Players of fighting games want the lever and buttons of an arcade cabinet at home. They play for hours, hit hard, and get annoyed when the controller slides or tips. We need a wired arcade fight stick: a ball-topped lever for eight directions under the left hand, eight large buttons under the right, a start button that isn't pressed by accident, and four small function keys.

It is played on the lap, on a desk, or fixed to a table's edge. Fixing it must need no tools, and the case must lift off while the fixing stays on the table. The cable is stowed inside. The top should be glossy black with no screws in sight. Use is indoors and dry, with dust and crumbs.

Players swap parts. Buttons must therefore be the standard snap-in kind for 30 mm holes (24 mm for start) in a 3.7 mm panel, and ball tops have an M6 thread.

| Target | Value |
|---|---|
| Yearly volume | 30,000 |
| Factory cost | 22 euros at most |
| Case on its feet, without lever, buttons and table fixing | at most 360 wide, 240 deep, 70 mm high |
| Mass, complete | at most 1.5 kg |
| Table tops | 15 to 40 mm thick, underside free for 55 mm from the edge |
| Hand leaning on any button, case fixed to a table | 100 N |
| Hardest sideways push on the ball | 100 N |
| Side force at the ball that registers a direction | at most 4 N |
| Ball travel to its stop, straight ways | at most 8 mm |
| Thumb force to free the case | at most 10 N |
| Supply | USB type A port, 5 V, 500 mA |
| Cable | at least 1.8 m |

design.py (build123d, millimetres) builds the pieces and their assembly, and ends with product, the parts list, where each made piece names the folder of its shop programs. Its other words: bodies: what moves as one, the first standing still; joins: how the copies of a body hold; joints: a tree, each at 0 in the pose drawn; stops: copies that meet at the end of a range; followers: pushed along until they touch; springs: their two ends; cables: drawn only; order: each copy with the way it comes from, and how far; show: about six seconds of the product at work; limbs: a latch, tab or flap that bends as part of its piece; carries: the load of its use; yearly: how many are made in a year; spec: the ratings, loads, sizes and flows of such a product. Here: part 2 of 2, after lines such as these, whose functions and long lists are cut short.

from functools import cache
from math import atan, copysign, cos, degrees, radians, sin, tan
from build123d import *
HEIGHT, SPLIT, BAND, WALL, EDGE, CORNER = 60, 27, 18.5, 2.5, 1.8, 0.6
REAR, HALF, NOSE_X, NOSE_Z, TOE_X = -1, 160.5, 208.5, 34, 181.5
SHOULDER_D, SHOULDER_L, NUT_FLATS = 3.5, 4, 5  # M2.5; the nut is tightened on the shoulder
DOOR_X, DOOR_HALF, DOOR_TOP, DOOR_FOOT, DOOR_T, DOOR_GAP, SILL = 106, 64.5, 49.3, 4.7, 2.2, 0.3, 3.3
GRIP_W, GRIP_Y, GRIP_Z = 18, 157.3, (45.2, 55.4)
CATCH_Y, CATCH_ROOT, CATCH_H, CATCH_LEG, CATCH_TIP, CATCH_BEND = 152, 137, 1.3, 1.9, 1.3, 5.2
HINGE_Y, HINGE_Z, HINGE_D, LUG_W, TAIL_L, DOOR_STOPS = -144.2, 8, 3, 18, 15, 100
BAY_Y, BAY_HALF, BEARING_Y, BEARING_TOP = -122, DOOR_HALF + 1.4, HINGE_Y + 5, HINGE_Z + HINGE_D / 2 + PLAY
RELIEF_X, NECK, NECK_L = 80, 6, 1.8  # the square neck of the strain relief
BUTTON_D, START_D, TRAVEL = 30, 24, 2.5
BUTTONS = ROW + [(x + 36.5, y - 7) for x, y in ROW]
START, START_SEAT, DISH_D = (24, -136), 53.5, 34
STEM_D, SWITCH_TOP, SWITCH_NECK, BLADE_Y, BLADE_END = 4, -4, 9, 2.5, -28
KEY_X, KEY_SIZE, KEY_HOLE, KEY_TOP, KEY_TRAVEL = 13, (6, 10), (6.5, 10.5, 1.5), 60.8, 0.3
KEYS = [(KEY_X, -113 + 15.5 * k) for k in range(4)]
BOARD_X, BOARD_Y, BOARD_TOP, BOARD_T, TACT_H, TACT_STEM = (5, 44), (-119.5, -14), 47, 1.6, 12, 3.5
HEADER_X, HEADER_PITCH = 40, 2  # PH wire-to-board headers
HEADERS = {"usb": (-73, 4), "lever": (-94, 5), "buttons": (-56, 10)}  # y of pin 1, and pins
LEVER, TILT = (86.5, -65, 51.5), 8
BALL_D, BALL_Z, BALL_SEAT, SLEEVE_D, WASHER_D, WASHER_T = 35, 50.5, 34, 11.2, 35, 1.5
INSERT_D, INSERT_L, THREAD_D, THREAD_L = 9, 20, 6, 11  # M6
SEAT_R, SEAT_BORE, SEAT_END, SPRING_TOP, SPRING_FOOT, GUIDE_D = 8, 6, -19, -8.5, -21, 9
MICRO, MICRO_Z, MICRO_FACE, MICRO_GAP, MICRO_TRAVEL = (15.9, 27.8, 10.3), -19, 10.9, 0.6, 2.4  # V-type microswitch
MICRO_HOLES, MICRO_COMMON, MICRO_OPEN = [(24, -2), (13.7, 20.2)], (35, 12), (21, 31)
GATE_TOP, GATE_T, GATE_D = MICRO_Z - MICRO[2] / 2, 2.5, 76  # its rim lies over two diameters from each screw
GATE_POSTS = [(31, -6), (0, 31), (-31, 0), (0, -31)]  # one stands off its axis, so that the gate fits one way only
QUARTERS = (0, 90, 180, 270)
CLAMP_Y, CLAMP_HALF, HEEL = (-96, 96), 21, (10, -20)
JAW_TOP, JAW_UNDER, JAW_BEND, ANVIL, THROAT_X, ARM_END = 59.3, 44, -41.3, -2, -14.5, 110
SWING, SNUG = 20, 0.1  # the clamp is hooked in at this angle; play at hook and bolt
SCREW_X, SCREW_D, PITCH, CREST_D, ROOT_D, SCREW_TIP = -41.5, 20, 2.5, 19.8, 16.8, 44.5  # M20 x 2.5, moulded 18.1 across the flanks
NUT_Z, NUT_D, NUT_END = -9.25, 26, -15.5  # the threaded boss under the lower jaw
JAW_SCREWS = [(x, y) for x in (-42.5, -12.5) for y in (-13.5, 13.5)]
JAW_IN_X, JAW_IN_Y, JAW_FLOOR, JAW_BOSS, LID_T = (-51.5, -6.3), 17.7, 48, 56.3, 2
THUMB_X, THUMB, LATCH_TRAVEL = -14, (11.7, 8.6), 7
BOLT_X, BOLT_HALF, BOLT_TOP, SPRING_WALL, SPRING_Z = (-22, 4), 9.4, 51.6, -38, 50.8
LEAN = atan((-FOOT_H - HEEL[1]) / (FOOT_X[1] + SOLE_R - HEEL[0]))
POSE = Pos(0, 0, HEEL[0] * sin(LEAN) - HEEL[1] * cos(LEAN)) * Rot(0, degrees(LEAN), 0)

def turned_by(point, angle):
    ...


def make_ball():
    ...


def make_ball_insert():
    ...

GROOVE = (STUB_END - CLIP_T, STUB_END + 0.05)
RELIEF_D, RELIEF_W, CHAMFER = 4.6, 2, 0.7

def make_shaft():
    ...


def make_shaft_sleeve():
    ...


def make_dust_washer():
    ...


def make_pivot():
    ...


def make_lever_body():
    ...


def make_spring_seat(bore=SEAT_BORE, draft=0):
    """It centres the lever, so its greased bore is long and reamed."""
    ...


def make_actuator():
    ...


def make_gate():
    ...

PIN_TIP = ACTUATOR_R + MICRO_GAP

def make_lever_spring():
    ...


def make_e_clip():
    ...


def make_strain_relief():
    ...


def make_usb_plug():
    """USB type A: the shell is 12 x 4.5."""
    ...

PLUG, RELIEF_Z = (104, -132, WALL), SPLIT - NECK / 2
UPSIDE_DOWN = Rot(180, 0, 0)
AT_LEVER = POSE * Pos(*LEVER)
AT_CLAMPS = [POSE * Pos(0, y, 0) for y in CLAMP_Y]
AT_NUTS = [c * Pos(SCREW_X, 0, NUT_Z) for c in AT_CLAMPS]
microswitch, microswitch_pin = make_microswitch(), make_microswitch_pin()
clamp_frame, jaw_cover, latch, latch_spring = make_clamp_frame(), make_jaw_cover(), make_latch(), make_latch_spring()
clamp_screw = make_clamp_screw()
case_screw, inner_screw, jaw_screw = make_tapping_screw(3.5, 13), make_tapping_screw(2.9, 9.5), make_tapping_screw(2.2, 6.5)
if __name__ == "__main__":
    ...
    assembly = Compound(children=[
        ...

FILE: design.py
        *[AT_LEVER * Pos(x, y, GATE_TOP - GATE_T) * UPSIDE_DOWN * inner_screw for x, y in GATE_POSTS],  # Inner screw
        AT_LEVER * make_lever_body(),  # Lever body-1
        AT_LEVER * make_gate(),  # Gate-1
        *[AT_LEVER * Rot(0, 0, a) * microswitch for a in QUARTERS],  # Microswitch
        *[AT_LEVER * Rot(0, 0, a) * microswitch_pin for a in QUARTERS],  # Microswitch pin

        AT_LEVER * make_shaft(),  # Shaft-1
        AT_LEVER * make_pivot(),  # Pivot-1
        AT_LEVER * make_spring_seat(),  # Spring seat-1
        AT_LEVER * Pos(0, 0, SPRING_FOOT) * make_lever_spring(),  # Lever spring-1
        AT_LEVER * make_actuator(),  # Actuator-1
        AT_LEVER * Pos(0, 0, GROOVE[0]) * make_e_clip(),  # E-clip-1
        AT_LEVER * make_shaft_sleeve(),  # Shaft sleeve-1
        POSE * Pos(*LEVER[:2], HEIGHT) * make_dust_washer(),  # Dust washer-1
        AT_LEVER * make_ball(),  # Ball-1
        AT_LEVER * make_ball_insert(),  # Ball insert-1
        POSE * Pos(RELIEF_X, BAY_Y, RELIEF_Z) * Rot(90, 0, 0) * make_strain_relief(),  # Strain relief-1
        POSE * Pos(*PLUG) * make_usb_plug(),  # USB plug-1
        *[at * clamp_frame for at in AT_CLAMPS],  # Clamp frame
        *[at * jaw_cover for at in AT_CLAMPS],  # Jaw cover
        *[at * latch for at in AT_CLAMPS],  # Latch
        *[at * Pos(SPRING_WALL, 0, SPRING_Z) * Rot(0, 90, 0) * latch_spring for at in AT_CLAMPS],  # Latch spring
        *[at * Pos(x, y, JAW_BOSS + 1.2) * jaw_screw for at in AT_CLAMPS for x, y in JAW_SCREWS],  # Jaw screw
        *[at * clamp_screw for at in AT_NUTS],  # Clamp screw
    ])


def at(x, y, z):
    """A point of the case's frame, as the product stands."""
    return list((POSE * Pos(x, y, z)).position)


def way(x, y, z):
    return list(Vector(x, y, z).rotate(Axis.Y, degrees(LEAN)))


def copies(name, last, first=1):
    return [f"{name}-{k}" for k in range(first, last + 1)]


def put(names, side, travel):
    return {"put": names, "from": side, "travel": travel}


UP, DOWN, BACK = way(0, 0, 1), way(0, 0, -1), way(-1, 0, 0)
BLACK = "black plastic"
MADE = {"Upper shell": "ABS", "Lower shell": "ABS", "Top cover": "acrylic", "Cable door": "ABS", "Sticker": "PET", "Function key": "ABS",
        "Button housing": "PC", "Button plunger": "ABS", "Start housing": "PC", "Start plunger": "ABS", "Board": "FR4",
        "Lever body": "PA6-GF30", "Gate": "PC", "Shaft": "free-cutting steel 11SMnPb30", "Pivot": "acetal (POM)", "Spring seat": "acetal (POM)",
        "Lever spring": "spring steel", "Actuator": "acetal (POM)", "Shaft sleeve": "ABS", "Dust washer": "ABS", "Ball": "bakelite",
        "Clamp frame": "PA6-GF30", "Jaw cover": "ABS", "Latch": "acetal (POM)", "Latch spring": "spring steel",
        "Clamp screw": "PA6-GF30", "Light pipe": "PC"}
FINISH = {"Board": "green plastic", "Gate": "clear", "Light pipe": "clear", "Shaft": "nickel", "Pivot": "white plastic", "Spring seat": "white plastic",
          "Lever spring": "steel", "Latch spring": "steel"}
pieces = {name: {"folder": name.lower().replace(" ", "_"), "material": material, "finish": FINISH.get(name, BLACK)} for name, material in MADE.items()}
pieces["Shaft"]["threads"] = [{"male": True, "d": THREAD_D, "pitch": 1, "from": [0, 0, BALL_SEAT + THREAD_L], "to": [0, 0, BALL_SEAT + RELIEF_W]}]
pieces["Clamp frame"]["threads"] = [{"male": False, "d": SCREW_D, "pitch": PITCH, "from": [SCREW_X, 0, NUT_END], "to": [SCREW_X, 0, ANVIL]}]
pieces["Clamp screw"]["threads"] = [{"male": True, "d": SCREW_D, "pitch": PITCH, "from": [0, 0, SCREW_TIP - NUT_Z], "to": [0, 0, NUT_END - NUT_Z]}]
PUSH_SWITCH, MICRO_SWITCH = "snap-in push switch, momentary, 0.6 N, 2.8 mm blades, 12 V 0.1 A", "microswitch V type 28 x 16 x 10, 0.8 N, 4.8 mm blades, 250 V 5 A"
TACT_SWITCH = "tactile switch 6 x 6 x 12 SMD, 1.6 N, 12 V 50 mA"
pieces |= {
    "Cover screw": {"bought": "low-head shoulder screw M2.5, head 5.5, shoulder 3.5 x 4", "material": "cold-heading steel C10C", "finish": "blackened steel", "grams": 0.6,
                    "threads": [{"male": True, "d": 2.5, "pitch": 0.45, "from": [0, 0, -SHOULDER_L - 4], "to": [0, 0, -SHOULDER_L]}]},
    "Cover nut": {"bought": "ISO10511 M2.5"},
    "Case screw": {"bought": "TAPPING 3.5x13"}, "Inner screw": {"bought": "TAPPING 2.9x9.5"},
    "Jaw screw": {"bought": "TAPPING 2.2x6.5", "finish": "blackened steel"}, "E-clip": {"bought": "DIN6799 5"}, "Foot": {"bought": "FOOT 16x2"},
    "Ball insert": {"bought": "moulding insert M6, knurled, closed end, 9 x 20", "material": "brass C360", "finish": "brass", "grams": 7,
                    "threads": [{"male": False, "d": THREAD_D, "pitch": 1, "from": [0, 0, BALL_SEAT], "to": [0, 0, BALL_SEAT + THREAD_L + 3]}]},
    "Button switch": {"bought": PUSH_SWITCH, "finish": BLACK, "material": "PA6", "grams": 2},
    "Switch stem": {"bought": PUSH_SWITCH, "finish": "white plastic", "material": "acetal (POM)", "grams": 0.2},
    "Microswitch": {"bought": MICRO_SWITCH, "finish": "dark grey plastic", "material": "PBT-GF30", "grams": 6},
    "Microswitch pin": {"bought": MICRO_SWITCH, "finish": "red plastic", "material": "PBT-GF30", "grams": 0.1},
    "Tact switch": {"bought": TACT_SWITCH, "finish": BLACK, "material": "PA6", "grams": 0.3},
    "Tact stem": {"bought": TACT_SWITCH, "finish": BLACK, "material": "PA6", "grams": 0.1},
    "Strain relief": {"bought": "strain relief, moulded on the 3.5 mm USB cable, square neck 6 x 6 x 1.8", "finish": "black rubber", "material": "PVC", "grams": 1},
    "USB plug": {"bought": "USB 2.0 type A plug, moulded on its cable, 5 V 0.5 A", "finish": BLACK, "material": "PVC", "grams": 8},
}

PLUNGERS = copies("Button plunger", 8) + ["Start plunger-1"]
HOUSINGS = copies("Button housing", 8) + ["Start housing-1"]
SEATS = [(x, y, HEIGHT) for x, y in BUTTONS] + [(*START, START_SEAT)]
bodies = {"case": ["Upper shell-1"], "door": ["Cable door-1"], "seat": ["Spring seat-1"],
          "lever": ["Shaft-1", "Pivot-1", "Actuator-1", "E-clip-1", "Shaft sleeve-1", "Ball-1", "Ball insert-1"]}

joins = [["Ball-1", "Ball insert-1", "overmould"], ["USB plug-1", "Lower shell-1", "rests"], *[[n, "Upper shell-1", "press"] for n in copies("Cover nut", 6)],
         *[[s, "Top cover-1", "glue"] for s in copies("Sticker", 6)], *[[f, "Lower shell-1", "glue"] for f in copies("Foot", 4)]]
joints = [
    {"name": "lever", "type": "ball", "on": "case", "moves": "lever", "at": at(*LEVER), "axis": UP, "range": {"tilt": [-TILT, TILT], "lean": [-TILT, TILT]}},
    {"name": "seat", "type": "slide", "on": "lever", "moves": "seat", "at": at(*LEVER), "axis": DOWN, "range": [0, SEAT_END - SPRING_FOOT]},
    # The catch holds the door only when shut. Open, it hangs on its tails, or on a table lies on the top before it gets there
    {"name": "door", "type": "hinge", "on": "case", "moves": "door", "at": at(DOOR_X, HINGE_Y, HINGE_Z), "axis": way(1, 0, 0), "range": [0, 90],
     "after": {"door catch": CATCH_BEND}, "holds_by": ["door catch", "Upper shell-1"], "lifted": True}]
stops = [{"joint": f"lever.{j}", "at": end, "between": ["Actuator-1", "Gate-1"]} for j in ("tilt", "lean") for end in (-TILT, TILT)]
stops += [{"joint": "door", "at": end, "between": ["Cable door-1", "Upper shell-1"]} for end in (0, 90)]
followers = [{"joint": "seat", "between": ["Spring seat-1", "Lever body-1"], "toward": -1}]
springs = [{"copy": "Lever spring-1", "from": ["lever", at(*LEVER[:2], LEVER[2] + SPRING_FOOT)], "to": ["seat", at(*LEVER[:2], LEVER[2] + SPRING_TOP)]}]
order = [{"put": ["Upper shell-1"]}, put(copies("Cover nut", 6), DOWN, 60), put(["Light pipe-1"], UP, 15), put(["Top cover-1"], UP, 10),
         put(copies("Cover screw", 6), UP, 15), put(copies("Sticker", 6), UP, 5)]

for k, (cap, cup, seat) in enumerate(zip(PLUNGERS, HOUSINGS, SEATS), 1):
    name, switch, stem = f"button {k}", f"Button switch-{k}", f"Switch stem-{k}"
    bodies[name] = [cap, stem]
    joins += [[cup, "Upper shell-1", "snap"], [switch, cup, "snap"], [cap, stem, "rests"], [cap, cup, "snap"]]
    joints.append({"name": name, "type": "slide", "on": "case", "moves": name, "at": at(*seat), "axis": DOWN, "range": [0, TRAVEL], "holds_by": [stem, switch]})
    stops += [{"joint": name, "at": end, "between": [cap, cup]} for end in (0, TRAVEL)]
order += [put(HOUSINGS, UP, 30), *[put([f"Button switch-{k}", f"Switch stem-{k}"], UP, 45) for k in range(1, 10)], put(PLUNGERS, UP, 25)]

for k, ((x, y), a) in enumerate(zip(KEYS, QUARTERS), 1):
    key, pin = f"key {k}", f"direction {k}"
    bodies |= {key: [f"Function key-{k}", f"Tact stem-{k}"], pin: [f"Microswitch pin-{k}"]}
    joins += [[f"Tact switch-{k}", "Board-1", "solder"], [f"Function key-{k}", f"Tact stem-{k}", "rests"]]
    joints += [{"name": key, "type": "slide", "on": "case", "moves": key, "at": at(x, y, HEIGHT), "axis": DOWN, "range": [0, KEY_TRAVEL], "holds_by": [f"Tact stem-{k}", f"Tact switch-{k}"]},
               {"name": pin, "type": "slide", "on": "case", "moves": pin, "at": at(*(Vector(LEVER) + Vector(*turned_by((PIN_TIP, 0), a), MICRO_Z))),
                "axis": way(*turned_by((1, 0), a), 0), "range": [0, MICRO_TRAVEL]}]
    followers.append({"joint": pin, "between": [f"Microswitch pin-{k}", "Actuator-1"], "toward": -1})
order += [
    {"group": "board", "steps": [{"put": ["Board-1"]}, *[put([f"Tact switch-{k}", f"Tact stem-{k}"], UP, 10) for k in range(1, 5)], put(copies("Function key", 4), UP, 12)]},
    put(["@board"], DOWN, 60), put(copies("Inner screw", 8, 5), DOWN, 50),
    {"group": "lever", "steps": [
        {"put": ["Lever body-1"]}, put(["Pivot-1"], UP, 15), put(["Shaft-1"], UP, 45), put(["Spring seat-1"], DOWN, 35), put(["Lever spring-1"], DOWN, 35),
        put(["Actuator-1"], DOWN, 25), put(["E-clip-1"], BACK, 15), *[put([f"Microswitch-{k}", f"Microswitch pin-{k}"], DOWN, 25) for k in range(1, 5)],
        put(["Gate-1"], DOWN, 15), put(copies("Inner screw", 12, 9), DOWN, 20)]},
    put(["@lever"], DOWN, 95), put(copies("Inner screw", 4), DOWN, 50), put(["Dust washer-1"], UP, 45), put(["Shaft sleeve-1"], UP, 50),
    {"group": "ball", "steps": [{"put": ["Ball insert-1"]}, put(["Ball-1"], UP, 25)]}, put(["@ball"], UP, 15),
    {"group": "bottom", "steps": [{"put": ["Lower shell-1"]}, put(["USB plug-1"], UP, 50), put(["Strain relief-1"], UP, 15), put(["Cable door-1"], UP, 45),
                                 put(copies("Foot", 4), DOWN, 5)]},
    put(["@bottom"], DOWN, 55), put(copies("Case screw", 6), DOWN, 60)]

# With its latch drawn back, a clamp swings down off its peg about the hook, which is then drawn out of its pocket
UNHOOK = way(-cos(radians(SWING + 10)), 0, -sin(radians(SWING + 10)))
for k, y in enumerate(CLAMP_Y, 1):
    clamp, slide, screw = f"clamp {k}", f"latch {k}", f"screw {k}"
    frame, fixings = f"Clamp frame-{k}", copies("Jaw screw", 4 * k, 4 * k - 3)
    bodies |= {clamp: [frame, f"Jaw cover-{k}", *fixings], slide: [f"Latch-{k}"], screw: [f"Clamp screw-{k}"]}
    joints += [
        {"name": clamp, "type": "turn-slide", "on": "case", "moves": clamp, "at": at(ARM_END, y, 0), "axis": UNHOOK, "about": [0, -1, 0],
         "range": {"turn": [0, SWING], "slide": [0, HEIGHT]}, "comes_out": True, "lifted": True,
         "after": {slide: LATCH_TRAVEL, f"{clamp}.turn": SWING}, "holds_by": [f"Latch-{k}", "Upper shell-1"]},
        {"name": slide, "type": "slide", "on": clamp, "moves": slide, "at": at(THUMB_X, y, BOLT_TOP), "axis": BACK, "range": [0, LATCH_TRAVEL]},
        {"name": screw, "type": "screw", "on": clamp, "moves": screw, "at": at(SCREW_X, y, NUT_Z), "axis": DOWN, "pitch": PITCH, "range": [0, 360 * (SCREW_TIP - NUT_END) / PITCH],
         "comes_out": True, "lifted": True}]
    stops += [{"joint": slide, "at": end, "between": [f"Latch-{k}", f"Jaw cover-{k}"]} for end in (0, LATCH_TRAVEL)]
    stops += [{"joint": f"{clamp}.turn", "at": 0, "between": [frame, "Lower shell-1"]}, {"joint": screw, "at": 0, "between": [f"Clamp screw-{k}", frame]}]
    springs.append({"copy": f"Latch spring-{k}", "from": [clamp, at(SPRING_WALL, y, SPRING_Z)], "to": [slide, at(BOLT_X[0], y, SPRING_Z)]})
    order += [{"group": clamp, "steps": [{"put": [frame]}, put([f"Clamp screw-{k}"], DOWN, 62) | {"lead": PITCH, "at": at(SCREW_X, y, NUT_Z)}]},
              put([f"@{clamp}"], UNHOOK, HEIGHT) | {"turn": {"at": at(ARM_END, y, 0), "axis": [0, -1, 0], "angle": SWING}},
              {"put": [f"Latch-{k}"], "path": [way(-LATCH_TRAVEL, 0, 0), way(0, 0, 20)]},
              put([f"Latch spring-{k}"], UP, 20), put([f"Jaw cover-{k}"], UP, 15), put(fixings, UP, 15)]


def header_pin(name, k):
    return HEADER_X, HEADERS[name][0] + k * HEADER_PITCH, BOARD_TOP - BOARD_T


def wire(colour, *stations, d=1.2):
    """Stations are (point, heading) in the case's frame."""
    return {"d": d, "finish": f"{colour} rubber", "through": [["case", at(*point), way(*heading)] for point, heading in stations]}


def micro_blade(blade, heading, angle):
    return (*(Vector(LEVER) + Vector(*turned_by(blade, angle), MICRO_Z)),), (*turned_by(heading, angle), 0)


def onto(tip, out):
    """The last two stations of a wire that rises past the gate and onto a blade."""
    bend = Vector(tip) + 6 * Vector(out)
    return [((bend.X, bend.Y, LOW + 7), RISE), (tip, tuple(-Vector(out)))]


# The harness has one signal wire to each switch, and ground wires that are looped from switch to switch
RISE, FALL, ACROSS, LOW = (0, 0, 1), (0, 0, -1), (0, 1, 0), 18
COLOURS = ("red", "orange", "yellow", "green", "blue", "purple", "grey", "white", "brown")
blades = [[(x, y + side * BLADE_Y, z + BLADE_END) for x, y, z in SEATS] for side in (1, -1)]
cables = [wire(COLOURS[k], (header_pin("buttons", k), FALL), ((HEADER_X + 3, -18, 20 + k), ACROSS), ((x - 6, y, 22), (1, 0, 0)), ((x, y, z), RISE))
          for k, (x, y, z) in enumerate(blades[0][:8])]
cables.append(wire(COLOURS[8], (header_pin("buttons", 8), FALL), ((30, -90, 24), (0, -1, 0)), ((24, -124, LOW), (0, -1, 0)), (blades[0][8], RISE)))
grounds = [header_pin("buttons", 9), *[blades[1][k] for k in (0, 1, 2, 3, 7, 6, 5, 4)]]
for a, b in [*zip(grounds, grounds[1:]), (grounds[0], blades[1][8])]:
    middle = (Vector(a) + Vector(b)) / 2
    cables.append(wire("black", (a, FALL), ((middle.X, middle.Y, LOW + 2), (b[0] - a[0], b[1] - a[1], 0)), (b, RISE)))
commons = [micro_blade(MICRO_COMMON, (1, 0), a) for a in (180, 270, 0, 90)]
for k, a in enumerate(QUARTERS):
    end = onto(*micro_blade(MICRO_OPEN, (0, 1), a))
    x, y, _ = end[0][0]
    past_shaft = [((LEVER[0], LEVER[1] + copysign(22, y - LEVER[1]), LOW), (1, 0, 0))] if x > LEVER[0] else []
    cables.append(wire(COLOURS[k], (header_pin("lever", k), FALL), ((HEADER_X + 5, -85, LOW + 2), (1, 0, 0)), *past_shaft, *end))
cables.append(wire("black", (header_pin("lever", 4), FALL), ((HEADER_X + 2, -81, LOW + 2), ACROSS), *onto(*commons[0])))
for a, b in zip(commons, commons[1:]):
    leave, end = [(point, tuple(-Vector(heading))) for point, heading in reversed(onto(*a))], onto(*b)
    start, finish = Vector(leave[1][0]), Vector(end[0][0])
    cables.append(wire("black", *leave, (((start.X + finish.X) / 2, (start.Y + finish.Y) / 2, LOW), tuple(finish - start)), *end))
ENTRY = (RELIEF_X, BAY_Y + 3, RELIEF_Z)
cables += [wire(colour, (header_pin("usb", k), FALL), ((62, -105, 20), (1, -0.5, 0)), (ENTRY, (0, -1, 0)), d=1) for k, colour in enumerate(("red", "white", "green", "black"))]
HANK = [((x, -128 - 3.6 * (k + n / 6), z), heading) for k in range(6) for n, (x, z, heading) in enumerate(
    ((134, 16, (1, 0, 0)), (147, 28, RISE), (134, 40, (-1, 0, 0)), (78, 40, (-1, 0, 0)), (65, 28, FALL), (78, 16, (1, 0, 0))))]
cables.append(wire("black", (ENTRY, (0, -1, 0)), ((RELIEF_X, BAY_Y - 10, RELIEF_Z), (0, -1, 0)), ((95, -140, RELIEF_Z), (1, 0, 0)), *HANK,
                   ((PLUG[0], PLUG[1], PLUG[2] + 4), (1, 0, 0)), d=3.5))


def press(*numbers):
    return {f"button {k}": TRAVEL * (k in numbers) for k in range(1, 9)}


product = {
    "name": "Arcade fight stick with table clamps", "yearly": 30000, "pieces": pieces, "bodies": bodies, "joins": joins, "joints": joints,
    "stops": stops, "followers": followers, "springs": springs, "cables": cables, "order": order,
    "limbs": [{"name": "door catch", "of": "Cable door-1", "axis": way(1, 0, 0), "range": [0, CATCH_BEND], "at": at(DOOR_X, -CATCH_ROOT, DOOR_TOP - CATCH_LEG / 2),
               "box": [[DOOR_X - GRIP_W / 2 + 0.2, -HALF - 1, DOOR_TOP - CATCH_LEG - 0.6], [DOOR_X + GRIP_W / 2 - 0.2, -CATCH_ROOT, DOOR_TOP + 2]]}],
    "carries": [{"on": ["Top cover-1"], "newtons": 100}],
    "spec": {"volts": 5, "watts": 0.5, "size": [274, 321, 131],
             "loads": [{"on": "Ball-1", "newtons": 100, "way": way(1, 0, 0), "at": at(*LEVER[:2], LEVER[2] + BALL_Z)},
                       {"on": "Clamp screw-1", "newtons": 500, "way": DOWN, "at": at(SCREW_X, CLAMP_Y[0], SCREW_TIP)}]},
    "show": [{"light": True, "move": {"key 1": KEY_TRAVEL, "button 9": TRAVEL}, "seconds": 0.4},
             {"move": {"key 1": 0, "button 9": 0, "lever.lean": TILT}, "seconds": 0.4},
             {"move": {"lever.lean": 0, "lever.tilt": TILT, **press(1, 5)}, "seconds": 0.4},
             {"move": {"lever.tilt": 0, "lever.lean": -TILT, **press(2, 6)}, "seconds": 0.4},
             {"move": {"lever.lean": 0, "lever.tilt": -TILT, **press(3, 7)}, "seconds": 0.4},
             {"move": {"lever.tilt": 0, "lever.lean": TILT, **press(4, 8)}, "seconds": 0.4},
             {"move": {"lever.lean": 0, **press(), "door catch": CATCH_BEND}, "seconds": 0.4},
             {"move": {"door": 45, "screw 1": 1440, "screw 2": 1440}, "seconds": 1.5},
             {"move": {"door": 0, "screw 1": 0, "screw 2": 0}, "seconds": 1.5},
             {"move": {"door catch": 0}, "seconds": 0.2}],
}
